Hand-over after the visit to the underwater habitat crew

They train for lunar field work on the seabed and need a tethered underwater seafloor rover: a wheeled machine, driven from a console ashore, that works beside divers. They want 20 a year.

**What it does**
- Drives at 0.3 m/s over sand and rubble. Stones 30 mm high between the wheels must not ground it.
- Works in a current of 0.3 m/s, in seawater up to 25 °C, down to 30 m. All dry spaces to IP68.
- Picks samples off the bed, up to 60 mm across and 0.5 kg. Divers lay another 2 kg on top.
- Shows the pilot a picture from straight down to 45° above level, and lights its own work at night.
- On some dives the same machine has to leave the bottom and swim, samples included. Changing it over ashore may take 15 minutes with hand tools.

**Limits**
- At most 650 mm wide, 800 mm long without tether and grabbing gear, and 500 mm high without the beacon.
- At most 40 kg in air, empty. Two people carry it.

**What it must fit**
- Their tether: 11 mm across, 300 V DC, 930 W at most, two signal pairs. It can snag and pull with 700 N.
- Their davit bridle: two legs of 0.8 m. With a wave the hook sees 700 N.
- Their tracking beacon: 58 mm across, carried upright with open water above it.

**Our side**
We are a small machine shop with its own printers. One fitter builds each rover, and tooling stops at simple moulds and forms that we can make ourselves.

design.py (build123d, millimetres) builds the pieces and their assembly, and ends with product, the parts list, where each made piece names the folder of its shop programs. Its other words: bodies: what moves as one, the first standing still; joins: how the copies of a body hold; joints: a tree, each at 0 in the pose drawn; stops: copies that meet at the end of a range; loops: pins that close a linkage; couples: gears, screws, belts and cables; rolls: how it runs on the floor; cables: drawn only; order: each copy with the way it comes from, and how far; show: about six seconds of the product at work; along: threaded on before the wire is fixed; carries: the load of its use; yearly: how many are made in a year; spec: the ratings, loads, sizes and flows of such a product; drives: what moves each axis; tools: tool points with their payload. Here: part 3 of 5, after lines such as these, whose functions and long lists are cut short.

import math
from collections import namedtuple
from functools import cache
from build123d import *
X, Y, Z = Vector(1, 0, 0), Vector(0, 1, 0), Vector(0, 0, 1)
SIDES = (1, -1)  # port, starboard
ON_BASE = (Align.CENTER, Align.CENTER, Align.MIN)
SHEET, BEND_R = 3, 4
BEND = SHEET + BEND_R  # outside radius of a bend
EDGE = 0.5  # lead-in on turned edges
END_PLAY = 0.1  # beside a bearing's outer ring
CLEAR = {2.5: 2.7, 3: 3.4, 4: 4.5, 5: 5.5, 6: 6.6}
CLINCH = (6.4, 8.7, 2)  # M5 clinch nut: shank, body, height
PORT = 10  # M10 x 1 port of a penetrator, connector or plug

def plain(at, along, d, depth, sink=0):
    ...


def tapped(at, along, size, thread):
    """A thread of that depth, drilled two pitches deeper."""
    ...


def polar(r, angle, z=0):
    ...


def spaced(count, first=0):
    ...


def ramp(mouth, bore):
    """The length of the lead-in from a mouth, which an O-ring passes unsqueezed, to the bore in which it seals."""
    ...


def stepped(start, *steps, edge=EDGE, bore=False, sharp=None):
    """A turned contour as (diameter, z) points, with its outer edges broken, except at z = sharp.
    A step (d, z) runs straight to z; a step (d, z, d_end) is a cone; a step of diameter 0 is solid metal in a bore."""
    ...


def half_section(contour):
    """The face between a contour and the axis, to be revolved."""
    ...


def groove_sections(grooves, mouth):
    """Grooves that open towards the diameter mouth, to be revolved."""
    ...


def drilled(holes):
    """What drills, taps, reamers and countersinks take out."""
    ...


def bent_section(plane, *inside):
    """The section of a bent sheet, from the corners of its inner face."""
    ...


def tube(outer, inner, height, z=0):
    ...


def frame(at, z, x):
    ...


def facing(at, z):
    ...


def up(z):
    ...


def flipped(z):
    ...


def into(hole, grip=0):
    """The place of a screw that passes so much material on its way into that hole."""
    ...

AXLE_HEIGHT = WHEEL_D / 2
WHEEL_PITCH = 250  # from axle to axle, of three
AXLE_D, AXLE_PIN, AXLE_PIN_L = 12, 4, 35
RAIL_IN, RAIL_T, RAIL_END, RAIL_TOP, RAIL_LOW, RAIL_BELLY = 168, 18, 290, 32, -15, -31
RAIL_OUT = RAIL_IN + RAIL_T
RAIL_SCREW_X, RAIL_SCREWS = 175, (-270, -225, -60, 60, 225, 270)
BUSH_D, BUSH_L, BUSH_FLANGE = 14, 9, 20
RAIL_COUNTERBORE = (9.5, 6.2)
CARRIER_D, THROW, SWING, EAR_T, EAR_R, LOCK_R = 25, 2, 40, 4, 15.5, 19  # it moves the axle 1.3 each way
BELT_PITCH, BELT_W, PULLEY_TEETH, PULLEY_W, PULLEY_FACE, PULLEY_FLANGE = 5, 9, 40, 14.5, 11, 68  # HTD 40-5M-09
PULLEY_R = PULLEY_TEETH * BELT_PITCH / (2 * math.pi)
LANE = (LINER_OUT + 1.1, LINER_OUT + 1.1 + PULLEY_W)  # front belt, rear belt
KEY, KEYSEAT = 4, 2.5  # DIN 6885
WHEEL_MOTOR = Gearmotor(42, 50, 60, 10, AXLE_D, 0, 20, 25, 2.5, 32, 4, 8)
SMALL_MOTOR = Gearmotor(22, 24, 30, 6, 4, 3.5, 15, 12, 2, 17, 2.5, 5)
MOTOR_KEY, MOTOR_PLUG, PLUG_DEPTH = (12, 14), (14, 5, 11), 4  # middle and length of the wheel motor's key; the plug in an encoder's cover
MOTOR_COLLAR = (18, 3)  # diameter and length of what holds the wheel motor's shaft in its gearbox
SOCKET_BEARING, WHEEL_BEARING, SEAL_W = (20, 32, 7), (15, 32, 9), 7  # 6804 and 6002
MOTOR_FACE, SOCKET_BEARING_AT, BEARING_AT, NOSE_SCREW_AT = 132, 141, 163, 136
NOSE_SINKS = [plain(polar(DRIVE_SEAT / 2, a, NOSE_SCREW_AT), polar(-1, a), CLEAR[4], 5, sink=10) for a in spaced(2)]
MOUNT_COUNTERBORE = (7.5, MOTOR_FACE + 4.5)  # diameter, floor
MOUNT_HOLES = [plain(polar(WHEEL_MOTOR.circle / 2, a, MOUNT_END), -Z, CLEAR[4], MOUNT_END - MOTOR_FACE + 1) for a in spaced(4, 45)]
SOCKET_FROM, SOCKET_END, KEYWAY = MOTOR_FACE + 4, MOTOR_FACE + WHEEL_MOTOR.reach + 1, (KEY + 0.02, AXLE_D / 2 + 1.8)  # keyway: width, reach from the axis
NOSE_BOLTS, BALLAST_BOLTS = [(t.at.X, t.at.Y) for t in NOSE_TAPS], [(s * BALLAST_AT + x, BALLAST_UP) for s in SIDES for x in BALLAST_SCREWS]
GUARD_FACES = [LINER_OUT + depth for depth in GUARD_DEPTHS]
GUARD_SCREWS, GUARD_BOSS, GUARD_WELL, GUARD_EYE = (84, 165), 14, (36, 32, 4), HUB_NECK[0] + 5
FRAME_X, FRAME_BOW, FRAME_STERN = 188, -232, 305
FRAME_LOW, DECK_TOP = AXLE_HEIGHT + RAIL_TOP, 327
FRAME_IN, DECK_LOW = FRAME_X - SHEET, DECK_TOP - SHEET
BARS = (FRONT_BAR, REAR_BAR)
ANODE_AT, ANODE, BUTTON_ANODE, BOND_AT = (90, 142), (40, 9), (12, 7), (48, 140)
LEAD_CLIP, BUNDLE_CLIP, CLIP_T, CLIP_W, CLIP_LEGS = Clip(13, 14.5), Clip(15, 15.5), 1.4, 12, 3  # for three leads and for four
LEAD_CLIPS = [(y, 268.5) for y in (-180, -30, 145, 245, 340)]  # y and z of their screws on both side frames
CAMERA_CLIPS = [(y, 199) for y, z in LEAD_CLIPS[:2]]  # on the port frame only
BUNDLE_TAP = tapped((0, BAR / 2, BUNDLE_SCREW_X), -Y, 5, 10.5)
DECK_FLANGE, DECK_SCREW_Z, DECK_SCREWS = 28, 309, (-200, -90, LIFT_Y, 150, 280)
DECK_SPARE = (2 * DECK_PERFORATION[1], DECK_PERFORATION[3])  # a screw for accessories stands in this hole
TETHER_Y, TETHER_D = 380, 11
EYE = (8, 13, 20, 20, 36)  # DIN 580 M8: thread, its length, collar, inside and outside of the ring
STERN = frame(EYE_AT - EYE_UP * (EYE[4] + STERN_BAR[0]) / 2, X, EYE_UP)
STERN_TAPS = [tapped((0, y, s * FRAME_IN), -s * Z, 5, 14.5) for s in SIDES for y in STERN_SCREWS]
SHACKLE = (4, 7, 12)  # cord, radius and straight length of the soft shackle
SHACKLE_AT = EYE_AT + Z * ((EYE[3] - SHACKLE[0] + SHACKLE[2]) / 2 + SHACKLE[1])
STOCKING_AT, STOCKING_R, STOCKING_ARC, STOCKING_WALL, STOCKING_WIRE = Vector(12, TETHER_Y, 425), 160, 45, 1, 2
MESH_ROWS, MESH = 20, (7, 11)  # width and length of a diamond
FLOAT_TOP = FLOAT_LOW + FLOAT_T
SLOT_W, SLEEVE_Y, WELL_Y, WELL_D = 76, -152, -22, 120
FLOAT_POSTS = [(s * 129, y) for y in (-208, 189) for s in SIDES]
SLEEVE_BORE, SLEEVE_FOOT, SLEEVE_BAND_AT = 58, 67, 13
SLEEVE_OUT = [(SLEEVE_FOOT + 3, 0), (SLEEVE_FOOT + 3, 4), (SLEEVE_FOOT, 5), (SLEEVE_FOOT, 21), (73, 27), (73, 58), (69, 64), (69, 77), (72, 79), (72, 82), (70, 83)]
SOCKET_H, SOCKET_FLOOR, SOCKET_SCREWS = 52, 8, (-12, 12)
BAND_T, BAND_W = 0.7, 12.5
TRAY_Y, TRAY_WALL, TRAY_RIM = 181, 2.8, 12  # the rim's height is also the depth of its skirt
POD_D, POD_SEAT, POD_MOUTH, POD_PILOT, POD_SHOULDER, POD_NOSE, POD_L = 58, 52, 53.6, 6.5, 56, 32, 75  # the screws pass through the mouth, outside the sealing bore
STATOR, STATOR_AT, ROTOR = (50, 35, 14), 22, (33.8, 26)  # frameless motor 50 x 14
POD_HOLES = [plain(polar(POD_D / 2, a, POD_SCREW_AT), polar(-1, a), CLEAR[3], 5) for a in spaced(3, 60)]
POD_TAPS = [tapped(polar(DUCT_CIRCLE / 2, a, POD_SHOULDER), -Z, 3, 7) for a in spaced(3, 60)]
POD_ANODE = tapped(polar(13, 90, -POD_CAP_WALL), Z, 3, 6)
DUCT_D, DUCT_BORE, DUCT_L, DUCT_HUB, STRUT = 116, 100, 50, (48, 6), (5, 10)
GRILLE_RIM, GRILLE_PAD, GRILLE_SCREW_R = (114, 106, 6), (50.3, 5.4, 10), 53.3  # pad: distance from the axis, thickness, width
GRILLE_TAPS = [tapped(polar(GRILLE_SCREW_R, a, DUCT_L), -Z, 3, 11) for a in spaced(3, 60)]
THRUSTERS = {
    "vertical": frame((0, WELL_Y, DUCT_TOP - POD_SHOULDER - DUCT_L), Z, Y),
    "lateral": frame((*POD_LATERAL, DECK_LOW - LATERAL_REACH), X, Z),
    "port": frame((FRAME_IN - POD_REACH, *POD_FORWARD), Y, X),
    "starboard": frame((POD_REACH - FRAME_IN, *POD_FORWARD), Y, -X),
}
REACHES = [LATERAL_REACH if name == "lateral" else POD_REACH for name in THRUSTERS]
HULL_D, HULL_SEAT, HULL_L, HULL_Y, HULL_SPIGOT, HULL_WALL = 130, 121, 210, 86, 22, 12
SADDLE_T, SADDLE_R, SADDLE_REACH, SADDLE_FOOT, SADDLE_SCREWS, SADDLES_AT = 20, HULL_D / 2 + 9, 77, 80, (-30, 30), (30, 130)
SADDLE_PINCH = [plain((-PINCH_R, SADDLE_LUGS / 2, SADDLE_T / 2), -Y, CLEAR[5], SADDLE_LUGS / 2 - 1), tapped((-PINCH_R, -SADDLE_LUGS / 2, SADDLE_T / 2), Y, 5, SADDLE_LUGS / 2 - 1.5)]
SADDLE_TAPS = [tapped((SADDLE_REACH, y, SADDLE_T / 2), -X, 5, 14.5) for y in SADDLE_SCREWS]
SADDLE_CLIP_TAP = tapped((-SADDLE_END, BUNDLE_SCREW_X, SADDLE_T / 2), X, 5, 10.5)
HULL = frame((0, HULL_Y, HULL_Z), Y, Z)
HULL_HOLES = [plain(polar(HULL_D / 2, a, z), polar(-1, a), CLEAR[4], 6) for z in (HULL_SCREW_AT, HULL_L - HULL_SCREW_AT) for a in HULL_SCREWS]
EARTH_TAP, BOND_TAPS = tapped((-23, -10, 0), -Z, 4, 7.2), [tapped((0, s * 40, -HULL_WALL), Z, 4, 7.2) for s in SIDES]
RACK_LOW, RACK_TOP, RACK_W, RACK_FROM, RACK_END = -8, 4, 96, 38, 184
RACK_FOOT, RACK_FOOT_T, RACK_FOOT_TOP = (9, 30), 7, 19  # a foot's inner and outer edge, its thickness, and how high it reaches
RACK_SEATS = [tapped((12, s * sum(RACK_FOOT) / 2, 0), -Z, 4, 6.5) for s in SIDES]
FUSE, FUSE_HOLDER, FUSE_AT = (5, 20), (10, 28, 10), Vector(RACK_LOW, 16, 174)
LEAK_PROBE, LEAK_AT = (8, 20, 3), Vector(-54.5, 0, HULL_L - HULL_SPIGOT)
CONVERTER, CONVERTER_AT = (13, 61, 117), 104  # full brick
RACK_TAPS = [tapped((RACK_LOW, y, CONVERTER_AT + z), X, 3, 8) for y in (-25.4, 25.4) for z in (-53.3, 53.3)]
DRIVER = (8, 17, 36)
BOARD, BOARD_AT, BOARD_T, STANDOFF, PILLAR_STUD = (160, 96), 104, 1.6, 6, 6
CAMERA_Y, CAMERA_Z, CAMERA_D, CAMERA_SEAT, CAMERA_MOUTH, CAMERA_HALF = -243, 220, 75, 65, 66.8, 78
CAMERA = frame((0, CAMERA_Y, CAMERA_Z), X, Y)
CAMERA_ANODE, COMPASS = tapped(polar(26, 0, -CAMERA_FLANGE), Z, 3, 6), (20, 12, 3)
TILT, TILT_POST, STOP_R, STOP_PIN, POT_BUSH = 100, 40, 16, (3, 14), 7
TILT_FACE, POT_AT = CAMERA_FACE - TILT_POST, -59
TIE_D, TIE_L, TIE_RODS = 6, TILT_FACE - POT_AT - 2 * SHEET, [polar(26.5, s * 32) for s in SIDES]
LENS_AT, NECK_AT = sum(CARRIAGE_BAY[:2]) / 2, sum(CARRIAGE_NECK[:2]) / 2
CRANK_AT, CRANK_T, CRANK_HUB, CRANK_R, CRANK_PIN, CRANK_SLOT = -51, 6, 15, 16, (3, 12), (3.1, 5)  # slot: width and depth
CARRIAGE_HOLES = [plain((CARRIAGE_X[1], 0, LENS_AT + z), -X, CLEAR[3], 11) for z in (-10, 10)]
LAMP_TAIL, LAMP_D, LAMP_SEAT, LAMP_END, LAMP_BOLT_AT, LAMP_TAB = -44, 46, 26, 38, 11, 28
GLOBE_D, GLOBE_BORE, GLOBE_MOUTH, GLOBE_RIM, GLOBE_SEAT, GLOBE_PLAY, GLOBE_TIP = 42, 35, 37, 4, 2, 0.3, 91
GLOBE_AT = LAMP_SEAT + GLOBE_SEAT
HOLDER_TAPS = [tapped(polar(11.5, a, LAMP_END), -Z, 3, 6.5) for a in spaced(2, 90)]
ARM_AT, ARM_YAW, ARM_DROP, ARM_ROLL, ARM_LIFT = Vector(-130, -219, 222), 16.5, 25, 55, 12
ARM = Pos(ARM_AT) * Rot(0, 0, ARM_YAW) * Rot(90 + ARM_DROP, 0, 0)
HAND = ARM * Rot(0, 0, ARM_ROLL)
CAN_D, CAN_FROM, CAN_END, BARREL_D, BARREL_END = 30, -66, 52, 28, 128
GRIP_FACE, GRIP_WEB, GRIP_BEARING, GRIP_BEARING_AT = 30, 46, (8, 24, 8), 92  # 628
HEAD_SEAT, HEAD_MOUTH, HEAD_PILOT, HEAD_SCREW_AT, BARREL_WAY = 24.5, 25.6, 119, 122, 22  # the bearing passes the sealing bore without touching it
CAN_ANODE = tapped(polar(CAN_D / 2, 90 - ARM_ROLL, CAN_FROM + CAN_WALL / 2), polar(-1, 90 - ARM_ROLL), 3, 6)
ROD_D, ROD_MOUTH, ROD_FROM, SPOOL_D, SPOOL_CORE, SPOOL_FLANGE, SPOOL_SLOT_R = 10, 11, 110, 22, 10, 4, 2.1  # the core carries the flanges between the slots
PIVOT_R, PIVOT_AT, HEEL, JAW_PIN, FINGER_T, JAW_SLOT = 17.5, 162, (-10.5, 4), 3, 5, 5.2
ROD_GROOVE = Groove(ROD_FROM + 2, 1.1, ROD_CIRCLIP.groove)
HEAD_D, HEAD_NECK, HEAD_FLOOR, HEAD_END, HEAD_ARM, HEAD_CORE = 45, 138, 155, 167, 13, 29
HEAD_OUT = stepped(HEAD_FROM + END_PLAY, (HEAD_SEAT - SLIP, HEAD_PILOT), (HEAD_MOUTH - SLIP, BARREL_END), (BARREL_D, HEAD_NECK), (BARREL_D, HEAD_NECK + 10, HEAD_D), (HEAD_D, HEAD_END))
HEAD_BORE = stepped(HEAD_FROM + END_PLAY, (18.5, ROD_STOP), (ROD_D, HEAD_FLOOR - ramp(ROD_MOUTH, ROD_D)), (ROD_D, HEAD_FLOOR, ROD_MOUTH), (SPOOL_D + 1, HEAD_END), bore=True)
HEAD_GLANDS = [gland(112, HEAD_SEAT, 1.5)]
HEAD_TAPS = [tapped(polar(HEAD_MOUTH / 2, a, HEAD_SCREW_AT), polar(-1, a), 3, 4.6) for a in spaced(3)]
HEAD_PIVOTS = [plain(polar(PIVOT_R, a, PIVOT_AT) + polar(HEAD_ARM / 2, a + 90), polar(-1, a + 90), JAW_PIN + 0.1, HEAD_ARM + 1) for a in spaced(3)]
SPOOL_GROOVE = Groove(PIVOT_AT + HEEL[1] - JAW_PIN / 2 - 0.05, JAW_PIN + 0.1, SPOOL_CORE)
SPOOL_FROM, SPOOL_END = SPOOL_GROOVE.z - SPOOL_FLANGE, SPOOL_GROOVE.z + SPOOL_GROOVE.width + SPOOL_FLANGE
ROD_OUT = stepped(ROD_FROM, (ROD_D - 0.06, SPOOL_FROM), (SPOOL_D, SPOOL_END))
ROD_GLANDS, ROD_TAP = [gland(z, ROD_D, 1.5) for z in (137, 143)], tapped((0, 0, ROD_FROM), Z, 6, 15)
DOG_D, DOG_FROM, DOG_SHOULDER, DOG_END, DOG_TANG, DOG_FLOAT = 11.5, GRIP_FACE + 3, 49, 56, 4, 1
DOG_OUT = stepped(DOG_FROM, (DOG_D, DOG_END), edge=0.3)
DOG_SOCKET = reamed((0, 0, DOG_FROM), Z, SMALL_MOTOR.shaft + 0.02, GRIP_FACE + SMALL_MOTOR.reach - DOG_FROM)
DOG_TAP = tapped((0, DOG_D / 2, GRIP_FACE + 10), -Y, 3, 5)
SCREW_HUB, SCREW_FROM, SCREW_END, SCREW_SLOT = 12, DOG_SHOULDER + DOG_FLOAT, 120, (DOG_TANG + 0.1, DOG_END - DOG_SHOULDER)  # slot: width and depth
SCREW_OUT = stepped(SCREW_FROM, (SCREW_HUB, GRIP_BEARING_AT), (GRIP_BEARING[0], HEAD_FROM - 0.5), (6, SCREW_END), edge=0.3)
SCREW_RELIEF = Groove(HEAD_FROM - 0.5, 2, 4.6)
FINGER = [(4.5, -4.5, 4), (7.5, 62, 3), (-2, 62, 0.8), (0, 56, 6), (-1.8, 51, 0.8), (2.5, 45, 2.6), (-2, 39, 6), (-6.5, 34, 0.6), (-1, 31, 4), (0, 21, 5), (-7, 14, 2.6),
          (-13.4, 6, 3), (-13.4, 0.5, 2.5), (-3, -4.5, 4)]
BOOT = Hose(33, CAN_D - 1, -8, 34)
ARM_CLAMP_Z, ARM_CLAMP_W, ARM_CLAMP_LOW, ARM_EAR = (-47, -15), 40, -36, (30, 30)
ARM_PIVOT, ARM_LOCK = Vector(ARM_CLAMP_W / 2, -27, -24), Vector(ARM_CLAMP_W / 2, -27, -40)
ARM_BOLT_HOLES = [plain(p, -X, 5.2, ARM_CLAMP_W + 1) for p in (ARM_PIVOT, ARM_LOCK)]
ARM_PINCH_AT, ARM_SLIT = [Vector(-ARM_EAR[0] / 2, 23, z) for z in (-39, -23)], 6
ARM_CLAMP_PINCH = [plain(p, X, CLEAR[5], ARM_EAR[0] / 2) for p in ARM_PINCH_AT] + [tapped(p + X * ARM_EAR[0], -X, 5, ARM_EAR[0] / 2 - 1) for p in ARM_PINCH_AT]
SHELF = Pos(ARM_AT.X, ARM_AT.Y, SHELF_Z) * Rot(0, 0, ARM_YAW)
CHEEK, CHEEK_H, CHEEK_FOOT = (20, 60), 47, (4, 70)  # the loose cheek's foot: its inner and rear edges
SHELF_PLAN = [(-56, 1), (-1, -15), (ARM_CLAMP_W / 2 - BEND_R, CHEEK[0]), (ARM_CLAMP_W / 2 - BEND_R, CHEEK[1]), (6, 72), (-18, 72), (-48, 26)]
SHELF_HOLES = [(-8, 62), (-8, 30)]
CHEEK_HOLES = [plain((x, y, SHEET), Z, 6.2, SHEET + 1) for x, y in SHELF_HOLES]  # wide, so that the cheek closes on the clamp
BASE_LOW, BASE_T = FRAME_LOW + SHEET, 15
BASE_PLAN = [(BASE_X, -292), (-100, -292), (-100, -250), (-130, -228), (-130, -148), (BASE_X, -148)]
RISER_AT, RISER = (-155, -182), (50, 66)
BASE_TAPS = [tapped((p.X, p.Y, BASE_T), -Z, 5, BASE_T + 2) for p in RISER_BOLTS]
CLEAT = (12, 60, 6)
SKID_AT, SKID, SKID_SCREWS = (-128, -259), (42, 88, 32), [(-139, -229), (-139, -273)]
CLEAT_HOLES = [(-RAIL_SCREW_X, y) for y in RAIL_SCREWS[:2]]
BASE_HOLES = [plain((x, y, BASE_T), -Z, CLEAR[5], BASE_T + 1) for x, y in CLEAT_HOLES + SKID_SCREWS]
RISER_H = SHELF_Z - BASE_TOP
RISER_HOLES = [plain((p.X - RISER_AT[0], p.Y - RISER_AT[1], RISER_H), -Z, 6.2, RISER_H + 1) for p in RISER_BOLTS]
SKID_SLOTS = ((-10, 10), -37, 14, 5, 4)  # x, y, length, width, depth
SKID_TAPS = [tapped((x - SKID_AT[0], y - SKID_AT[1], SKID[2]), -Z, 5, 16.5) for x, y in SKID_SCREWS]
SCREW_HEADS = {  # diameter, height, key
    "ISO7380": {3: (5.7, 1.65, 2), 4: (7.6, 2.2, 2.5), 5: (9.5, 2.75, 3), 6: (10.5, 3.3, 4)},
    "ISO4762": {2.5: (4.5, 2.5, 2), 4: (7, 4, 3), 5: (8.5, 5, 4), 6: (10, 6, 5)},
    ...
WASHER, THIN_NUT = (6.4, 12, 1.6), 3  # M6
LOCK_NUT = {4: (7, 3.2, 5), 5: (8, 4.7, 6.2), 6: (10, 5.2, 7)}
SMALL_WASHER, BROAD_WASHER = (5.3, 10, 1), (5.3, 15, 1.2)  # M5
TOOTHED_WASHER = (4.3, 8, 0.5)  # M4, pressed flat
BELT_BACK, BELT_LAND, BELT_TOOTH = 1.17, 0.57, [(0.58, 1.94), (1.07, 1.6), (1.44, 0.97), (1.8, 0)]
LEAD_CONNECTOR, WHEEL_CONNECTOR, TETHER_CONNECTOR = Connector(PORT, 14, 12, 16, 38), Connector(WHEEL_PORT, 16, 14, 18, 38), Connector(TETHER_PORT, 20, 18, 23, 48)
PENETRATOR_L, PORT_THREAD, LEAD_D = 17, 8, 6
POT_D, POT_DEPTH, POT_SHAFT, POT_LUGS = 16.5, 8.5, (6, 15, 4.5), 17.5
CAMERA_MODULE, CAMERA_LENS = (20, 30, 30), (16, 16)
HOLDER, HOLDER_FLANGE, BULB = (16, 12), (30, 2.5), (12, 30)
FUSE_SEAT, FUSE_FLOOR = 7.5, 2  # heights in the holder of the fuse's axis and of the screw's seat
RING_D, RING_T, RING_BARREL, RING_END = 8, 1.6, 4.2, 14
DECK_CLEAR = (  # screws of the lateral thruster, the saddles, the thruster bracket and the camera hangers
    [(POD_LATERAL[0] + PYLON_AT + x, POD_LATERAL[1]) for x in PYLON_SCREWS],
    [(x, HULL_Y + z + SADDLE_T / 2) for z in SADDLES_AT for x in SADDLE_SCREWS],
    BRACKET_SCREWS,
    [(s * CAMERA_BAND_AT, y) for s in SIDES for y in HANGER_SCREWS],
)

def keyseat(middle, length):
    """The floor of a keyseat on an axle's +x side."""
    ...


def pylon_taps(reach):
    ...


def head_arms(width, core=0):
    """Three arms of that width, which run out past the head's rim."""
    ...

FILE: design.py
def make_gripper_head():
    with BuildPart() as head:
        revolve(half_section(HEAD_OUT), Axis.Z)
        revolve(half_section(HEAD_BORE), Axis.Z, mode=Mode.SUBTRACT)
        revolve(groove_sections(HEAD_GLANDS, HEAD_SEAT + 1), Axis.Z, mode=Mode.SUBTRACT)
        with BuildSketch(Plane.XY.offset(HEAD_NECK)):  # flutes between the arms
            Circle(HEAD_D)
            add(head_arms(HEAD_ARM, HEAD_CORE), mode=Mode.SUBTRACT)
        extrude(amount=HEAD_END - HEAD_NECK, mode=Mode.SUBTRACT)
        with BuildSketch(Plane.XY.offset(HEAD_FLOOR)):  # each arm ends in two lugs
            Circle(HEAD_D)
            add(head_arms(HEAD_ARM), mode=Mode.SUBTRACT)
            add(head_arms(JAW_SLOT))
        extrude(amount=HEAD_END - HEAD_FLOOR, mode=Mode.SUBTRACT)
        add(drilled(HEAD_TAPS + HEAD_PIVOTS), mode=Mode.SUBTRACT)
    return head.part


def spool_slots():
    with BuildSketch() as slots:
        with PolarLocations(SPOOL_SLOT_R + SPOOL_D / 4, 3):
            RectangleRounded(SPOOL_D / 2, JAW_SLOT, 1.6)
    return slots.sketch


def make_push_rod():
    with BuildPart() as rod:
        revolve(half_section(ROD_OUT), Axis.Z)
        revolve(groove_sections([*ROD_GLANDS, ROD_GROOVE, SPOOL_GROOVE], SPOOL_D + 1), Axis.Z, mode=Mode.SUBTRACT)
        with BuildSketch(Plane.XY.offset(SPOOL_FROM)):
            add(spool_slots())
        extrude(amount=SPOOL_END - SPOOL_FROM, mode=Mode.SUBTRACT)
        add(drilled([ROD_TAP]), mode=Mode.SUBTRACT)
    return rod.part


def across_gripper(width, z):
    """A strip of that width, which runs out past the lead screw on both sides."""
    with BuildSketch(Plane.XY.offset(z)) as strip:
        SlotOverall(SCREW_HUB + 2 * width, width)
    return strip.sketch


def make_motor_dog():
    with BuildPart() as dog:
        revolve(half_section(DOG_OUT), Axis.Z)
        with BuildSketch(Plane.XY.offset(DOG_SHOULDER)):
            Circle(DOG_D)
            Rectangle(2 * DOG_D, DOG_TANG, mode=Mode.SUBTRACT)
        extrude(amount=DOG_END - DOG_SHOULDER, mode=Mode.SUBTRACT)
        add(drilled([DOG_SOCKET, DOG_TAP]), mode=Mode.SUBTRACT)
    return dog.part


def make_lead_screw():
    with BuildPart() as screw:
        revolve(half_section(SCREW_OUT), Axis.Z)
        revolve(groove_sections([SCREW_RELIEF], GRIP_BEARING[0]), Axis.Z, mode=Mode.SUBTRACT)
        extrude(across_gripper(SCREW_SLOT[0], SCREW_FROM), amount=SCREW_SLOT[1], mode=Mode.SUBTRACT)
    return screw.part


FINGER_HOLES = [plain((*at, FINGER_T), -Z, JAW_PIN, FINGER_T + 1) for at in ((0, 0), HEEL)]


def finger_outline():
    with BuildSketch() as outline:
        Polygon(*[corner[:2] for corner in FINGER], align=None)
        for x, y, radius in FINGER:
            fillet(outline.vertices().sort_by_distance((x, y, 0))[0], radius)
    return outline.sketch


def make_finger():
    with BuildPart() as finger:
        extrude(finger_outline(), amount=FINGER_T, dir=Z)
        add(drilled(FINGER_HOLES), mode=Mode.SUBTRACT)
    return finger.part


def make_gripper_boot():
    return tube(BOOT.d, BOOT.bore, BOOT.end - BOOT.start, BOOT.start)

def arm_clamp_outline():
    half, ear = ARM_CLAMP_W / 2, ARM_EAR[0] / 2
    with BuildSketch() as outline:
        side = [(half, ARM_CLAMP_LOW), (half, 10), (ear, 16), (ear, ARM_EAR[1])]
        Polygon(*side, *[(-x, y) for x, y in reversed(side)], align=None)
        fillet([v for v in outline.vertices() if v.Y != side[2][1]], 2)
        fillet([v for v in outline.vertices() if v.Y == side[2][1]], 7)
        Circle(CAN_D / 2, mode=Mode.SUBTRACT)
    return outline.sketch


def make_gripper_clamp():
    with BuildPart() as clamp:
        with BuildSketch(Plane.XY.offset(ARM_CLAMP_Z[0])):
            add(arm_clamp_outline())
            Rectangle(ARM_SLIT, ARM_CLAMP_W, align=(Align.CENTER, Align.MIN), mode=Mode.SUBTRACT)
        extrude(amount=ARM_CLAMP_Z[1] - ARM_CLAMP_Z[0], dir=Z)
        add(drilled(ARM_BOLT_HOLES + ARM_CLAMP_PINCH), mode=Mode.SUBTRACT)
    return clamp.part


def cheek_holes():
    """The pivot bolt's hole, and the slot whose ends stop the lock bolt."""
    pivot, lock = ((SHELF.inverse() * ARM * Pos(p)).position for p in (ARM_PIVOT, ARM_LOCK))
    with BuildSketch(Plane.YZ) as holes:
        with Locations((pivot.Y, pivot.Z)):
            Circle(5.3 / 2)
            SlotArc(Edge.make_circle((lock - pivot).length, start_angle=ARM_DROP - ARM_LIFT, end_angle=ARM_DROP), 5.3)
    return holes.sketch


def make_gripper_bracket():
    cheek = ARM_CLAMP_W / 2
    with BuildPart() as bracket:
        with BuildSketch() as foot:
            Polygon(*SHELF_PLAN, align=None)
            fillet([v for v in foot.vertices() if v.X < cheek - BEND], 3)
            with Locations(*SHELF_HOLES):
                Circle(CLEAR[5] / 2, mode=Mode.SUBTRACT)
        extrude(amount=SHEET, dir=Z)
        extrude(bent_section(Plane.XZ.offset(-CHEEK[0]), (cheek - BEND, SHEET), (cheek, SHEET), (cheek, CHEEK_H)), amount=CHEEK[1] - CHEEK[0], dir=Y)
        extrude(cheek_holes(), amount=ARM_CLAMP_W, dir=X, mode=Mode.SUBTRACT)
    return bracket.part


def make_gripper_cheek():
    face, (inner, rear) = -ARM_CLAMP_W / 2, CHEEK_FOOT
    with BuildPart() as cheek:
        extrude(bent_section(Plane.XZ.offset(-CHEEK[0]), (inner, 2 * SHEET), (face, 2 * SHEET), (face, CHEEK_H)), amount=rear - CHEEK[0], dir=Y)
        extrude(cheek_holes(), amount=ARM_CLAMP_W, dir=-X, mode=Mode.SUBTRACT)
        add(drilled(CHEEK_HOLES), mode=Mode.SUBTRACT)
    return cheek.part


def make_gripper_base():
    with BuildPart() as base:
        with BuildSketch() as plan:
            Polygon(*BASE_PLAN, align=None)
            fillet(plan.vertices(), 7)
        extrude(amount=BASE_T, dir=Z)
        add(drilled(BASE_HOLES + BASE_TAPS), mode=Mode.SUBTRACT)
    return base.part


def make_gripper_riser():
    with BuildPart() as riser:
        with BuildSketch():
            RectangleRounded(*RISER, 4)
        extrude(amount=RISER_H)
        add(drilled(RISER_HOLES), mode=Mode.SUBTRACT)
    return riser.part


def make_base_cleat():
    with BuildPart() as cleat:
        with BuildSketch():
            RectangleRounded(*CLEAT[:2], 1.5)
            with GridLocations(0, RAIL_SCREWS[1] - RAIL_SCREWS[0], 1, 2):
                Circle(CLEAR[5] / 2, mode=Mode.SUBTRACT)
        extrude(amount=CLEAT[2])
    return cleat.part


def make_skid_block():
    xs, y, length, width, depth = SKID_SLOTS
    with BuildPart() as block:
        with BuildSketch():
            RectangleRounded(*SKID[:2], 1.5)
        extrude(amount=SKID[2])
        with BuildSketch(Plane.XY.offset(SKID[2])):
            with Locations(*[(x, y) for x in xs]):
                SlotOverall(length, width)
        extrude(amount=-depth, mode=Mode.SUBTRACT)
        add(drilled(SKID_TAPS), mode=Mode.SUBTRACT)
    return block.part


# ---------------------------------------------------------------- bought parts
# Only their outsides are drawn: no balls, windings, contacts, face seals or pin grooves

def hexagon(flats, z, height):
    """A hexagon with its corners turned off."""
    start, end, rise = flats - 0.2, 1.2 * flats, 0.05 * flats
    with BuildPart() as prism:
        with BuildSketch(Plane.XY.offset(z)):
            RegularPolygon(flats / 2, 6, major_radius=False)
        extrude(amount=height)
        revolve(half_section([(start, z), (end, z + rise), (end, z + height - rise), (start, z + height)]), Axis.Z, mode=Mode.INTERSECT)
    return prism.part


@cache
def make_screw(standard, d, length):
    head, high, key = SCREW_HEADS[standard][d]
    top = 0 if standard == "ISO10642" else high
    with BuildPart() as screw:
        revolve(half_section([(0.8 * d, -length), (d, 0.1 * d - length), (d, 0)]), Axis.Z)
        if standard == "ISO7380":
            with BuildSketch(Plane.XZ):
                with BuildLine():
                    Polyline((0.2 * head, high), (0, high), (0, 0), (head / 2, 0), (head / 2, 0.15 * high))
                    RadiusArc((head / 2, 0.15 * high), (0.2 * head, high), -0.55 * head)
                make_face()
            revolve(axis=Axis.Z)
        elif standard == "ISO4762":
            revolve(half_section([(head, 0), (head, 0.9 * high), (0.9 * head, high)]), Axis.Z)
        elif standard == "ISO10642":
            revolve(half_section([(d, -high), (head, 0)]), Axis.Z)
        elif standard == "ISO4017":
            add(hexagon(head, 0, high))
        if key:
            with BuildSketch(Plane.XY.offset(top)):
                RegularPolygon(key / 2, 6, major_radius=False)
            extrude(amount=-0.6 * key, mode=Mode.SUBTRACT)
    return screw.part


@cache
def make_pin(d, length):
    with BuildPart() as pin:
        revolve(half_section(stepped(0, (d, length), edge=0.1 * d)), Axis.Z)
    return pin.part


def make_washer(sizes=WASHER):
    bore, outer, thickness = sizes
    return tube(outer, bore, thickness)


@cache
def make_toothed_washer():
    bore, outer, thickness = TOOTHED_WASHER
    with BuildPart() as washer:
        add(tube(outer, bore, thickness))
        with PolarLocations(outer / 2, 14):
            Box(1.6, 0.4, thickness, align=ON_BASE, mode=Mode.SUBTRACT)
    return washer.part


def make_nut(d, flats, height):
    with BuildPart() as nut:
        add(hexagon(flats, 0, height))
        Hole(d / 2)
    return nut.part


def make_lock_nut(d):
    flats, shoulder, height = LOCK_NUT[d]
    with BuildPart() as nut:
        add(hexagon(flats, 0, shoulder))
        revolve(half_section([(0.94 * flats, shoulder), (0.8 * flats, height)]), Axis.Z)
        Hole(d / 2)
    return nut.part


@cache
def make_clinch_nut():
    shank, body, height = CLINCH
    with BuildPart() as nut:
        add([tube(body, 5, height), tube(shank, 5, 0.9, -0.9)])
    return nut.part


def make_pillar(length):
    with BuildPart() as pillar:
        add(hexagon(5.5, 0, length))
        revolve(half_section(stepped(-PILLAR_STUD, (3, 0), edge=0.3)), Axis.Z)
        with Locations((0, 0, length)):
            Hole(3 / 2, min(PILLAR_STUD, length - 0.8))
    return pillar.part


@cache
def make_o_ring(bore, cord):
    with BuildPart() as ring:
        Torus((bore + cord) / 2, cord / 2)
    return ring.part


def race(bore, outer):
    """The diameter at which a bearing's two rings are drawn to meet."""
    return bore + 0.32 * (outer - bore)


def make_inner_ring(bore, outer, width):
    return tube(race(bore, outer), bore, width)


def make_outer_ring(bore, outer, width):
    with BuildPart() as ring:
        revolve(half_section(stepped(0, (outer, width), edge=0.3)), Axis.Z)
        Hole(race(bore, outer) / 2 + 0.05)
    return ring.part


def make_circlip(clip, in_bore=False):
    r, way = clip.groove / 2, -1 if in_bore else 1
    lugs = r + way * clip.lug
    with BuildPart() as ring:
        with BuildSketch():
            Circle(max(r, lugs))
            Circle(min(r, lugs), mode=Mode.SUBTRACT)
            with BuildSketch(mode=Mode.SUBTRACT):  # the ring thins from its back towards its lugs
                Circle(2 * r)
                with Locations((0, 0.2 * way * clip.back)):
                    Circle(r + 0.8 * way * clip.back, mode=Mode.INTERSECT if in_bore else Mode.SUBTRACT)
                Rectangle(clip.gap + 4 * clip.hole, 2 * r, align=(Align.CENTER, Align.MAX), mode=Mode.SUBTRACT)
            Rectangle(clip.gap, 2 * r, align=(Align.CENTER, Align.MAX), mode=Mode.SUBTRACT)
            across = clip.gap / 2 + clip.hole
            with Locations(*[(s * across, -math.sqrt((lugs - way * clip.hole) ** 2 - across**2)) for s in SIDES]):
                Circle(clip.hole / 2, mode=Mode.SUBTRACT)
        extrude(amount=clip.t)
    return ring.part


@cache
def make_lip_seal(shaft, outer):
    """Its open side, at +z, faces the water."""
    r, h = shaft / 2, (outer - shaft) / 2
    case = [(0.93, 0), (1, 0.1), (1, 0.9), (0.93, 1), (0.76, 1), (0.72, 0.95), (0.72, 0.28)]
    lip = [(0.3, 0.28), (0.25, 0.42), (0.4, 0.62), (0.36, 0.88), (0.23, 0.95), (0, 0.72), (0.205, 0.28), (0.22, 0)]
    with BuildPart() as seal:
        with BuildSketch(Plane.XZ):
            Polygon(*[(r + a * h, b * SEAL_W) for a, b in case], *[(r + a * SEAL_W, b * SEAL_W) for a, b in lip], align=None)
        revolve(axis=Axis.Z)
    return seal.part


def make_axle_bush():
    with BuildPart() as bush:
        revolve(half_section([(BUSH_D - 0.6, 1 - BUSH_L), (BUSH_D, 1.5 - BUSH_L), (BUSH_D, 0), (BUSH_FLANGE, 0), (BUSH_FLANGE, 1)]), Axis.Z)
        Hole(AXLE_D / 2 + 0.02)
    return bush.part


def make_key(length):
    with BuildPart() as key:
        extrude(keyseat(0, length), amount=KEY)
    return key.part


@cache
def make_pulley():
    tip, flange = PULLEY_R - BELT_LAND, (PULLEY_W - PULLEY_FACE) / 2
    with BuildSketch() as groove:
        Polygon((0.3, 1.85), (-2.16, 1.55), (-2.16, -1.55), (0.3, -1.85), align=None)
        fillet(groove.vertices().sort_by(Axis.X)[:2], 1.48)
    with BuildPart() as pulley:
        with BuildSketch():
            Circle(tip)
            with PolarLocations(tip, PULLEY_TEETH, 180 / PULLEY_TEETH):
                add(groove.sketch, mode=Mode.SUBTRACT)
        extrude(amount=PULLEY_W)
        with Locations((0, 0, 0), (0, 0, PULLEY_W - flange)):
            Cylinder(PULLEY_FLANGE / 2, flange, align=ON_BASE)
        Hole(AXLE_D / 2)
        Box(KEYWAY[1], KEYWAY[0], PULLEY_W, align=(Align.MIN, Align.CENTER, Align.MIN), mode=Mode.SUBTRACT)
    return pulley.part


@cache
def make_belt():
    wrap = math.pi * PULLEY_R

    def on_loop(s, inward):
        turns, s = divmod(s, WHEEL_PITCH + wrap)
        point = Vector(min(s, WHEEL_PITCH) - WHEEL_PITCH / 2, 0) + polar(PULLEY_R - inward, 90 - 180 * max(s - WHEEL_PITCH, 0) / wrap)
        return tuple(-point if turns else point)[:2]

    tooth = [(-u, depth) for u, depth in reversed(BELT_TOOTH)] + BELT_TOOTH
    teeth = round(2 * (WHEEL_PITCH + wrap) / BELT_PITCH)
    with BuildPart() as belt:
        with BuildSketch():
            SlotCenterToCenter(WHEEL_PITCH, 2 * (PULLEY_R + BELT_BACK))
            Polygon(*[on_loop((k + 0.5) * BELT_PITCH + u, BELT_LAND + depth) for k in range(teeth) for u, depth in tooth], align=None, mode=Mode.SUBTRACT)
        extrude(amount=BELT_W / 2, both=True)
    return belt.part


def motor_length(motor):
    return motor.gear + motor.can + motor.encoder


def motor_taps(motor):
    return [tapped(polar(motor.circle / 2, a), -Z, motor.screw, motor.deep) for a in spaced(4, 45)]


@cache
def make_gearmotor(motor):
    """Its face lies at z = 0, its shaft points to +z."""
    end = -motor_length(motor)
    with BuildPart() as case:
        revolve(half_section(stepped(end, (motor.d - 4, end + motor.encoder), (motor.d - 1.5, -motor.gear), (motor.d, 0), (motor.boss, motor.boss_h), edge=0.3)), Axis.Z)
        with Locations((0, 0, motor.boss_h)):
            Hole(motor.shaft / 2 + 0.03, motor.boss_h + motor.shaft + 0.1)
        if not motor.flat:
            with Locations((0, 0, -motor.shaft - END_PLAY)):
                Cylinder(MOTOR_COLLAR[0] / 2 + 0.5, MOTOR_COLLAR[1] + 2 * END_PLAY, align=ON_BASE, mode=Mode.SUBTRACT)
        add(drilled(motor_taps(motor)), mode=Mode.SUBTRACT)
    return case.part


def make_encoder_motor(motor):
    """A gear motor with a socket, which pinches its plug, in its encoder's cover."""
    with BuildPart() as case:
        add(make_gearmotor(motor))
        with Locations((0, 0, -motor_length(motor))):
            Box(MOTOR_PLUG[0], MOTOR_PLUG[1] - 0.04, PLUG_DEPTH, align=ON_BASE, mode=Mode.SUBTRACT)
    return case.part


def make_motor_plug():
    """The cover's face lies at z = 0."""
    with BuildPart() as plug:
        with Locations((0, 0, -PLUG_DEPTH)):
            Box(*MOTOR_PLUG, align=ON_BASE)
        chamfer(plug.edges().group_by(Axis.Z)[0], EDGE)
    return plug.part


def make_keyed_shaft(motor):
    with BuildPart() as shaft:
        revolve(half_section(stepped(-motor.shaft, (MOTOR_COLLAR[0], MOTOR_COLLAR[1] - motor.shaft), (motor.shaft, motor.reach))), Axis.Z)
        extrude(keyseat(*MOTOR_KEY), amount=KEY)
    return shaft.part


def make_flat_shaft(d, start, end, flat, flat_from):
    with BuildPart() as shaft:
        revolve(half_section(stepped(start, (d, end), edge=0.3)), Axis.Z)
        with Locations((0, flat - d / 2, flat_from)):
            Box(d, d, end - flat_from, align=(Align.CENTER, Align.MIN, Align.MIN), mode=Mode.SUBTRACT)
    return shaft.part


def make_gearmotor_shaft(motor):
    return make_flat_shaft(motor.shaft, -motor.shaft, motor.reach, motor.flat, motor.boss_h + 2)


def make_stator():
    outer, bore, stack = STATOR
    with BuildPart() as stator:
        add([tube(outer, bore, stack), tube(outer - 4, bore + 1, stack + 8, -4)])
    return stator.part


def make_rotor():
    return tube(*ROTOR, STATOR[2])


@cache
def make_penetrator():
    with BuildPart() as penetrator:
        revolve(half_section(stepped(-PORT_THREAD, (PORT, 0), (12, PENETRATOR_L - 4), (12, PENETRATOR_L, 8))), Axis.Z)
        add(hexagon(LEAD_CONNECTOR.flats, 0, 7))
    return penetrator.part


@cache
def make_bulkhead(connector):
    with BuildPart() as bulkhead:
        revolve(half_section(stepped(-PORT_THREAD, (connector.thread, 0), (connector.body, 15))), Axis.Z)
        add(hexagon(connector.flats, 0, 5))
    return bulkhead.part


@cache
def make_plug(connector):
    """A moulded plug with its locking sleeve."""
    with BuildPart() as plug:
        revolve(half_section(stepped(7, (connector.sleeve, 26), (connector.body, connector.length, connector.body - 4))), Axis.Z)
        with Locations((0, 0, 7)):
            Cylinder(connector.body / 2, 8, align=ON_BASE, mode=Mode.SUBTRACT)
    return plug.part


def make_port_plug():
    with BuildPart() as plug:
        revolve(half_section(stepped(-PORT_THREAD, (PORT, 0), (14, 3))), Axis.Z)
        with BuildSketch(Plane.XY.offset(3)):
            RegularPolygon(5 / 2, 6, major_radius=False)
        extrude(amount=-5, mode=Mode.SUBTRACT)
    return plug.part


def make_depth_sensor():
    with BuildPart() as sensor:
        revolve(half_section(stepped(-PORT_THREAD, (PORT, 0), (12, 12))), Axis.Z)
        add(hexagon(LEAD_CONNECTOR.flats, 0, 7))
        with Locations((0, 0, 12)):
            Hole(2, 3)
    return sensor.part


def make_lifting_eye():
    """Its collar bears on z = 0."""
    d, length, collar, inner, outer = EYE
    with BuildPart() as eye:
        revolve(half_section([(0.8 * d, -length), (d, 0.1 * d - length), (d, 0), (collar, 0), (collar, 2.7), (4.5, 6)]), Axis.Z)
        with Locations(facing((0, 0, outer / 2), Y)):
            Torus((outer + inner) / 4, (outer - inner) / 4)
    return eye.part


def make_soft_shackle():
    """A loop of rope that is closed over its own knot."""
    cord, r, straight = SHACKLE
    with BuildPart() as shackle:
        with BuildSketch(Plane.XY.offset(-straight / 2)):
            with Locations((-r, 0), (r, 0)):
                Circle(cord / 2)
        extrude(amount=straight)
        for s in SIDES:
            with BuildSketch(Plane.XY.offset(s * straight / 2)):
                with Locations((r, 0)):
                    Circle(cord / 2)
            revolve(axis=Axis((0, 0, s * straight / 2), -s * Y), revolution_arc=180)
        with Locations((-r, 0, 0)):
            Sphere(1.1 * cord)
    return shackle.part


def make_tether_stocking():
    """A braid of wire that follows the tether from z = 0 on, and its eye."""
    inner, bend = TETHER_D / 2 + 0.05, Axis((-STOCKING_R, 0, 0), -Y)
    outer = inner + STOCKING_WALL
    bight = SHACKLE_AT + Z * (SHACKLE[1] + (SHACKLE[2] - SHACKLE[0] - STOCKING_WIRE) / 2) - STOCKING_AT
    with BuildPart() as window:
        with BuildSketch(Plane.YZ.offset(inner / 2)):
            Polygon((MESH[0] / 2, 0), (0, MESH[1] / 2), (-MESH[0] / 2, 0), (0, -MESH[1] / 2), align=None)
        extrude(amount=inner)
    with BuildPart() as stocking:
        with BuildSketch():
            Circle(outer)
            Circle(inner, mode=Mode.SUBTRACT)
        revolve(axis=bend, revolution_arc=STOCKING_ARC)
        add([(Rot(0, 0, a) * window.part).rotate(bend, (row + 0.5) * STOCKING_ARC / (MESH_ROWS + 1)) for row in range(1, MESH_ROWS) for a in spaced(4, 20 + 45 * row)], mode=Mode.SUBTRACT)
        eye = Plane(bight, x_dir=Y, z_dir=Y.cross(-bight))
        half, top = outer + 0.1, bight.length + 2
        with BuildLine(eye) as path:
            Line((half, top), (half, half))
            CenterArc((0, half), half, 0, -180)
            Line((-half, half), (-half, top))
        with BuildSketch(Plane(path.line @ 0, z_dir=path.line % 0)):
            Circle(STOCKING_WIRE / 2)
        sweep(path=path.line)
    return stocking.part


def make_converter():
    with BuildPart() as brick:
        Box(*CONVERTER, align=(Align.MAX, Align.CENTER, Align.CENTER))
        add(drilled([plain(tap.at - X * RACK_LOW - Z * CONVERTER_AT, -X, CLEAR[3], CONVERTER[0] + 1) for tap in RACK_TAPS]), mode=Mode.SUBTRACT)
    return brick.part


def make_thruster_driver():
    with BuildPart() as driver:
        Box(*DRIVER, align=(Align.MAX, Align.CENTER, Align.CENTER))
        fillet(driver.edges().filter_by(Axis.Z).group_by(Axis.X)[0], 2)
    return driver.part


def make_fuse_holder():
    """It stands on z = 0; the fuse snaps into it, over its screw."""
    with BuildPart() as holder:
        Box(*FUSE_HOLDER, align=ON_BASE)
        with Locations((0, 0, FUSE_SEAT)):
            Cylinder(FUSE[0] / 2, FUSE[1] + 0.6, rotation=(90, 0, 0), mode=Mode.SUBTRACT)
            Box(FUSE[0] - 0.6, FUSE[1] + 0.6, FUSE[0], align=ON_BASE, mode=Mode.SUBTRACT)
        with Locations((0, 0, FUSE_HOLDER[2])):
            CounterBoreHole(CLEAR[3] / 2, 3.1, FUSE_HOLDER[2] - FUSE_FLOOR)
    return holder.part


def make_fuse():
    d, length = FUSE
    with BuildPart() as fuse:
        revolve(half_section(stepped(-length / 2, (d, 5 - length / 2), (d - 0.7, length / 2 - 5), (d, length / 2), edge=0.3)), Axis.Z)
    return fuse.part


def make_earth_tag():
    with BuildPart() as tag:
        with BuildSketch():
            Circle(RING_D / 2)
            Rectangle(RING_D, RING_BARREL - 0.4, align=(Align.MIN, Align.CENTER))
            Circle(4.3 / 2, mode=Mode.SUBTRACT)
        extrude(amount=RING_T)
        with BuildSketch(Plane((RING_END, 0, RING_BARREL / 2), z_dir=-X)):
            Circle(RING_BARREL / 2)
        extrude(amount=RING_END / 2)
    return tag.part


def make_leak_probe():
    with BuildPart() as probe:
        Box(*LEAK_PROBE, align=(Align.CENTER, Align.CENTER, Align.MAX))
    return probe.part


def make_compass():
    with BuildPart() as module:
        Box(*COMPASS, align=ON_BASE)
    return module.part


CAMERA_TAPS = [tapped((0, 0, hole.at.Z - LENS_AT), -X, 3, 7) for hole in CARRIAGE_HOLES]


def make_board_camera():
    """Its back lies at x = 0."""
    with BuildPart() as camera:
        Box(*CAMERA_MODULE, align=(Align.MAX, Align.CENTER, Align.CENTER))
        chamfer(camera.edges().filter_by(Axis.Y).group_by(Axis.X)[-1], 1.5)
        with BuildSketch(Plane.YZ.offset(-CAMERA_MODULE[0])):
            Circle(CAMERA_LENS[0] / 2)
        extrude(amount=-CAMERA_LENS[1])
        with Locations(facing((-CAMERA_MODULE[0] - CAMERA_LENS[1], 0, 0), -X)):
            Hole(CAMERA_LENS[0] / 2 - 2, 1.5)
        add(drilled(CAMERA_TAPS), mode=Mode.SUBTRACT)
    return camera.part


def make_potentiometer():
    with BuildPart() as body:
        revolve(half_section(stepped(-POT_DEPTH, (POT_D, 0), (POT_BUSH, 7), edge=0.3)), Axis.Z)
        with Locations((0, 0, -2.6)):
            Box(14, POT_LUGS - 5, 1.4, align=(Align.CENTER, Align.MAX, Align.CENTER))
        with Locations(*[(x, 0, -3.55) for x in (-5, 0, 5)]):
            Box(2.2, POT_LUGS, 0.5, align=(Align.CENTER, Align.MAX, Align.CENTER))
        with Locations((0, 0, 7)):
            Hole(POT_SHAFT[0] / 2 + 0.06, 8.5)
    return body.part


def make_potentiometer_shaft():
    d, reach, flat = POT_SHAFT
    return make_flat_shaft(d, -1.4, reach, flat, reach - 7)


BULB_PINS = [(s * 6.35 / 2, 0) for s in SIDES]  # GY6.35


def make_bulb_holder():
    with BuildPart() as holder:
        revolve(half_section(stepped(0, HOLDER_FLANGE, HOLDER)), Axis.Z)
        with Locations(*[(tap.at.X, tap.at.Y, HOLDER_FLANGE[1]) for tap in HOLDER_TAPS]):
            Hole(CLEAR[3] / 2)
        with Locations(*[(x, y, HOLDER[1]) for x, y in BULB_PINS]):
            Hole(0.6, 8)
    return holder.part


def make_bulb():
    d, length = BULB
    with BuildPart() as bulb:
        revolve(half_section([(d - 2, 0), (d - 2, 7), (d, 10), (d, length)]), Axis.Z)
        fillet(bulb.edges().sort_by(Axis.Z)[-1], d / 2 - 1)
        with Locations(*BULB_PINS):
            Cylinder(0.6, 7.5, align=(Align.CENTER, Align.CENTER, Align.MAX))
    return bulb.part


def make_lamp_globe():
    crown = GLOBE_TIP - GLOBE_AT - GLOBE_D / 2
    with BuildPart() as globe:
        with BuildSketch(Plane.XZ):
            with BuildLine():
                Polyline((GLOBE_BORE / 2, crown), (GLOBE_BORE / 2, ramp(GLOBE_MOUTH, GLOBE_BORE)), (GLOBE_MOUTH / 2, 0),
                         (LAMP_D / 2 - 0.1, 0), (LAMP_D / 2 - 0.1, GLOBE_RIM), (GLOBE_D / 2, GLOBE_RIM), (GLOBE_D / 2, crown))
                CenterArc((0, crown), GLOBE_D / 2, 0, 90)
                CenterArc((0, crown), GLOBE_BORE / 2, 0, 90)
                Line((0, crown + GLOBE_BORE / 2), (0, crown + GLOBE_D / 2))
            make_face()
        revolve(axis=Axis.Z)
    return globe.part


def make_globe_seat():
    return tube(LAMP_D - 1, GLOBE_BORE, GLOBE_SEAT)


def make_beacon_sleeve():
    with BuildPart() as sleeve:
        revolve(half_section(SLEEVE_OUT), Axis.Z)
        Hole(SLEEVE_BORE / 2)
    return sleeve.part


def make_band_clamp(d, worm_angle, bar=0):
    """A worm-drive band round a diameter d, and round a hanger's bar of that height at +x."""
    with BuildSketch() as held:
        Circle(d / 2)
        if bar:
            corner = Vector(d / 2 + SHEET, bar / 2)
            touch = polar(d / 2, math.degrees(math.atan2(corner.Y, corner.X) + math.acos(d / 2 / corner.length)))
            Polygon((touch.X, -touch.Y), (corner.X, -corner.Y), (corner.X, corner.Y), (touch.X, touch.Y), align=None)
    with BuildPart() as band:
        with BuildSketch():
            offset(held.sketch, BAND_T)
            add(held.sketch, mode=Mode.SUBTRACT)
        extrude(amount=BAND_W / 2, both=True)
        with Locations(frame(polar(d / 2 + BAND_T + 4.2, worm_angle), polar(1, worm_angle + 90), Z)):
            Box(BAND_W, 4.5, 11, align=(Align.CENTER, Align.MAX, Align.CENTER))
            with Locations((0, -BAND_T, 0)):  # saddle and housing are pressed from strip
                Box(BAND_W - 2 * BAND_T, 3.4, 11, align=(Align.CENTER, Align.MAX, Align.CENTER), mode=Mode.SUBTRACT)
            Cylinder(4.2, 17)
            add(tube(2 * (4.2 - BAND_T), 4, 17 - BAND_T, -8.5), mode=Mode.SUBTRACT)
            add(hexagon(7, 8.5, 5))
    return band.part


def make_anode():
    with BuildPart() as anode:
        revolve(half_section([(ANODE[0], 0), (ANODE[0], 3), (ANODE[0] - 12, ANODE[1])]), Axis.Z)
        Hole(5 / 2)
    return anode.part


def make_button_anode():
    with BuildPart() as anode:
        revolve(half_section(stepped(0, BUTTON_ANODE)), Axis.Z)
        Hole(CLEAR[3] / 2)
    return anode.part


@cache
def make_lead_clip(size):
    """Its lower leg lies on z = 0, its loop over x = 0 and its screw at +x."""
    loop, bend, end = (size.bore + CLIP_T) / 2, 1 + CLIP_T / 2, size.reach + CLIP_W / 2
    centre, upper = loop + CLIP_T / 2, CLIP_LEGS - CLIP_T / 2
    fall = math.degrees(math.asin((centre - upper - bend) / (loop + bend)))
    knee = polar(loop + bend, fall).X
    with BuildPart() as clip:
        with BuildLine(Plane.XZ) as path:
            Line((end, CLIP_T / 2), (0, CLIP_T / 2))
            CenterArc((0, centre), loop, -90, -270 - fall)
            CenterArc((knee, upper + bend), bend, 180 - fall, 90 + fall)
            Line((knee, upper), (end, upper))
        with BuildSketch(Plane((end, 0, CLIP_T / 2), x_dir=Y, z_dir=-X)):
            Rectangle(CLIP_W, CLIP_T)
        sweep(path=path.line)
        with Locations((size.reach, 0, CLIP_LEGS)):
            Hole(5.3 / 2)
        fillet(clip.edges().filter_by(Axis.Z).group_by(Axis.X)[-1], 0.4 * CLIP_W)
    return clip.part


# ---------------------------------------------------------------- places of all copies

SIDE = {s: frame((0, 0, AXLE_HEIGHT), s * X, s * Y) for s in SIDES}
FRONT, MIDDLE, REAR = -1, 0, 1
WHEELS = [(s, k) for s in SIDES for k in (FRONT, MIDDLE, REAR)]
STATION = {(s, k): SIDE[s] * Pos(s * k * WHEEL_PITCH, 0, 0) for s, k in WHEELS}
AXLE = {(s, k): STATION[s, k] * up(-PULLEY_W if k == FRONT else 0) for s, k in WHEELS}
IDLERS = [(s, k) for s, k in WHEELS if k != MIDDLE]
BELTS = [(s, k, LANE[k == REAR]) for s, k in IDLERS]
DRIVE_TUBE = SIDE[1]
PODS = list(THRUSTERS.values())
VENT_CAP, CONNECTOR_CAP = HULL, HULL * flipped(HULL_L)
FUSE_PLACE, EARTH_PLACE = HULL * frame(FUSE_AT, -X, Z), CONNECTOR_CAP * frame(EARTH_TAP.at, Z, Y)
BOND_PLACES = [VENT_CAP * frame(tap.at, -Z, s * Y) for s, tap in zip(SIDES, BOND_TAPS)] + [frame((s * FRAME_IN, *BOND_AT), -s * X, Z) for s in SIDES]
TAG_AT = TOOTHED_WASHER[2]
CARRIERS = [STATION[w] * up(RAIL_IN) for w in IDLERS]
GUARDS = {k: [SIDE[s] * Rot(0, 0, 180 * (s != k)) for s in SIDES] for k in (FRONT, REAR)}
GUARD_SEATS = {k: [guard * Pos(x, 0, GUARD_FACES[k == REAR]) for guard in GUARDS[k] for x in GUARD_SCREWS] for k in GUARDS}
CARRIER_LOCK = Pos(0, THROW + LOCK_R, 0) * flipped(-EAR_T)
CAMERA_CAPS = [CAMERA * flipped(CAMERA_HALF), CAMERA * up(-CAMERA_HALF)]  # port, starboard
TILT_PLATE, POT_PLATE = CAMERA * up(TILT_FACE - SHEET), CAMERA * up(POT_AT)
TIES = [POT_PLATE * Pos(at + Z * SHEET) for at in TIE_RODS]
TILT_MOTOR = CAMERA * up(TILT_FACE) * Rot(0, 180, 0)
CRANK = CAMERA * up(CRANK_AT)
SADDLES = [HULL * up(z) for z in SADDLES_AT]
FINGERS = [HAND * Rot(0, 0, a) * frame((PIVOT_R, FINGER_T / 2, PIVOT_AT), -Y, X) for a in spaced(3)]
SLEEVE = Pos(0, SLEEVE_Y, DECK_TOP)
POST_TOPS = [(x, y, FLOAT_TOP + (TRAY_WALL if y > 0 else 0)) for x, y in FLOAT_POSTS]
ARM_NUT_SEATS = [ARM * facing(h.at - X * (ARM_CLAMP_W + SHEET), -X) for h in ARM_BOLT_HOLES]
CROSSBAR, REAR_CROSSBAR = (frame((0, *bar), X, Y) for bar in BARS)
# A clip's seat lies at its screw, with x towards its loop.
CLIPS = [frame((FRAME_IN, y, z), -X, -Z) for y, z in CAMERA_CLIPS] + [frame((s * FRAME_IN, y, z), -s * X, Z) for s in SIDES for y, z in LEAD_CLIPS]
BUNDLE_CLIPS = [saddle * frame(SADDLE_CLIP_TAP.at, -X, -Y) for saddle in SADDLES] + [REAR_CROSSBAR * frame(BUNDLE_TAP.at, Y, -Z)]


def on(hosts, *places):
    """Each of those places on each host."""
    return [host * place for host in hosts for place in places]


def in_glands(grooves):
    return [up(groove.z + groove.width / 2) for groove in grooves]


def on_flat(hole, shaft, flat, length):
    """The place of a set screw in that hole, with its tip on a shaft's flat."""
    return facing((0, flat - shaft / 2 + length, hole.at.Z), Y)


ANODE_SEATS = on(PODS, into(POD_ANODE)) + on(CAMERA_CAPS, into(CAMERA_ANODE)) + [HAND * into(CAN_ANODE)]
MOTOR_BACKS = on(SIDE.values(), flipped(MOTOR_FACE - motor_length(WHEEL_MOTOR))) + [HAND * flipped(GRIP_FACE - motor_length(SMALL_MOTOR))]

SCREWS = {  # standard, diameter, length, places
    "Crossbar screw, thread lock": ("ISO7380", 5, 16, [facing((s * FRAME_X, *bar), s * X) for s in SIDES for bar in BARS]),
    "Stern screw, thread lock": ("ISO7380", 5, 16, on([STERN], *[into(h, SHEET) for h in STERN_TAPS])),
    "Rail screw, thread lock": ("ISO7380", 5, 14, [Pos(s * RAIL_SCREW_X, y, BASE_LOW) for s in SIDES for y in RAIL_SCREWS if (s * RAIL_SCREW_X, y) not in CLEAT_HOLES]),
    "Rail bolt, thread lock": ("ISO4762", 5, 20, on(SIDE.values(), *[Pos(x, y, RAIL_OUT - RAIL_COUNTERBORE[1]) for x, y in NOSE_BOLTS])),

    "Ballast bolt, nylon patch": ("ISO4762", 5, 20, on(SIDE.values(), *[Pos(x, y, RAIL_OUT - RAIL_COUNTERBORE[1]) for x, y in BALLAST_BOLTS])),
    "Carrier screw, nylon patch": ("ISO4017", 5, 16, on(CARRIERS, CARRIER_LOCK * up(SMALL_WASHER[2]))),
    "Front guard screw, nylon patch": ("ISO7380", 5, 30, on(GUARD_SEATS[FRONT], up(SMALL_WASHER[2]))),
    "Rear guard screw, nylon patch": ("ISO7380", 5, 45, on(GUARD_SEATS[REAR], up(SMALL_WASHER[2]))),
    "Anode screw, thread lock": ("ISO7380", 5, 12, [facing((s * FRAME_X, *ANODE_AT), s * X) for s in SIDES]),
    "Button anode screw": ("ISO7380", 3, 12, on(ANODE_SEATS, up(BUTTON_ANODE[1]))),
    "Bonding screw": ("ISO7380", 4, 12, on(BOND_PLACES[2:], flipped(-SHEET))),
    "Accessory screw": ("ISO7380", 4, 10, [Pos(*DECK_SPARE, DECK_TOP)]),
    "Clip screw": ("ISO7380", 5, 12, on(CLIPS, flipped(-SHEET))),
    "Bundle screw, nylon patch": ("ISO7380", 5, 12, on(BUNDLE_CLIPS, up(CLIP_LEGS))),
    "Deck screw, thread lock": ("ISO7380", 5, 10, [facing((s * FRAME_X, y, DECK_SCREW_Z), s * X) for s in SIDES for y in DECK_SCREWS]),
    "Hanger screw, thread lock": ("ISO7380", 5, 10, [Pos(x, y, DECK_TOP) for x, y in DECK_CLEAR[2] + DECK_CLEAR[3]]),
    "Socket screw, nylon patch": ("ISO7380", 5, 14, [SLEEVE * Pos(x, 0, SOCKET_FLOOR) for x in SOCKET_SCREWS]),
    "Post screw, thread lock": ("ISO7380", 5, 16, [facing((x, y, DECK_LOW), -Z) for x, y in FLOAT_POSTS]),
    "Float screw, nylon patch": ("ISO7380", 5, 16, [Pos(x, y, z + BROAD_WASHER[2]) for x, y, z in POST_TOPS]),
    "Wheel motor screw, thread lock": ("ISO4762", 4, 10, on(SIDE.values(), *[Pos(h.at.X, h.at.Y, MOUNT_COUNTERBORE[1]) for h in MOUNT_HOLES])),
    "Mount screw": ("ISO10642", 4, 10, on(SIDE.values(), *[into(h, -0.5) for h in NOSE_SINKS])),
    "Thruster cap screw, thread lock": ("ISO7380", 3, 8, on(PODS, *[into(h) for h in POD_HOLES])),
    "Duct screw, nylon patch": ("ISO7380", 3, 12, on(PODS, *[into(h, DUCT_HUB[1]) for h in POD_TAPS])),
    "Grille screw, nylon patch": ("ISO7380", 3, 16, on(PODS, *[up(POD_SHOULDER) * into(h, GRILLE_RIM[2]) for h in GRILLE_TAPS])),
    "Pinch screw, nylon patch": ("ISO7380", 5, 30, on(SADDLES, into(SADDLE_PINCH[0]))),
    "Foot screw, nylon patch": ("ISO7380", 5, 16, [pod * into(h, SHEET) for pod, reach in zip(PODS, REACHES) for h in pylon_taps(reach)] + on(SADDLES, *[into(h, SHEET) for h in SADDLE_TAPS])),
    "Housing screw, nylon patch": ("ISO7380", 4, 10, on([HULL], *[into(h, TAG_AT) for h in HULL_HOLES])),
    "Rack screw, thread lock": ("ISO4762", 4, 12, on([CONNECTOR_CAP], *[into(h, RACK_FOOT_T) for h in RACK_SEATS])),
    "Fuse holder screw": ("ISO7380", 3, 8, [FUSE_PLACE * up(FUSE_FLOOR)]),
    "Earth screw": ("ISO7380", 4, 8, on([EARTH_PLACE, *BOND_PLACES[:2]], up(TAG_AT + RING_T))),
    "Converter screw": ("ISO7380", 3, 20, on([HULL], *[into(h, CONVERTER[0]) for h in RACK_TAPS])),
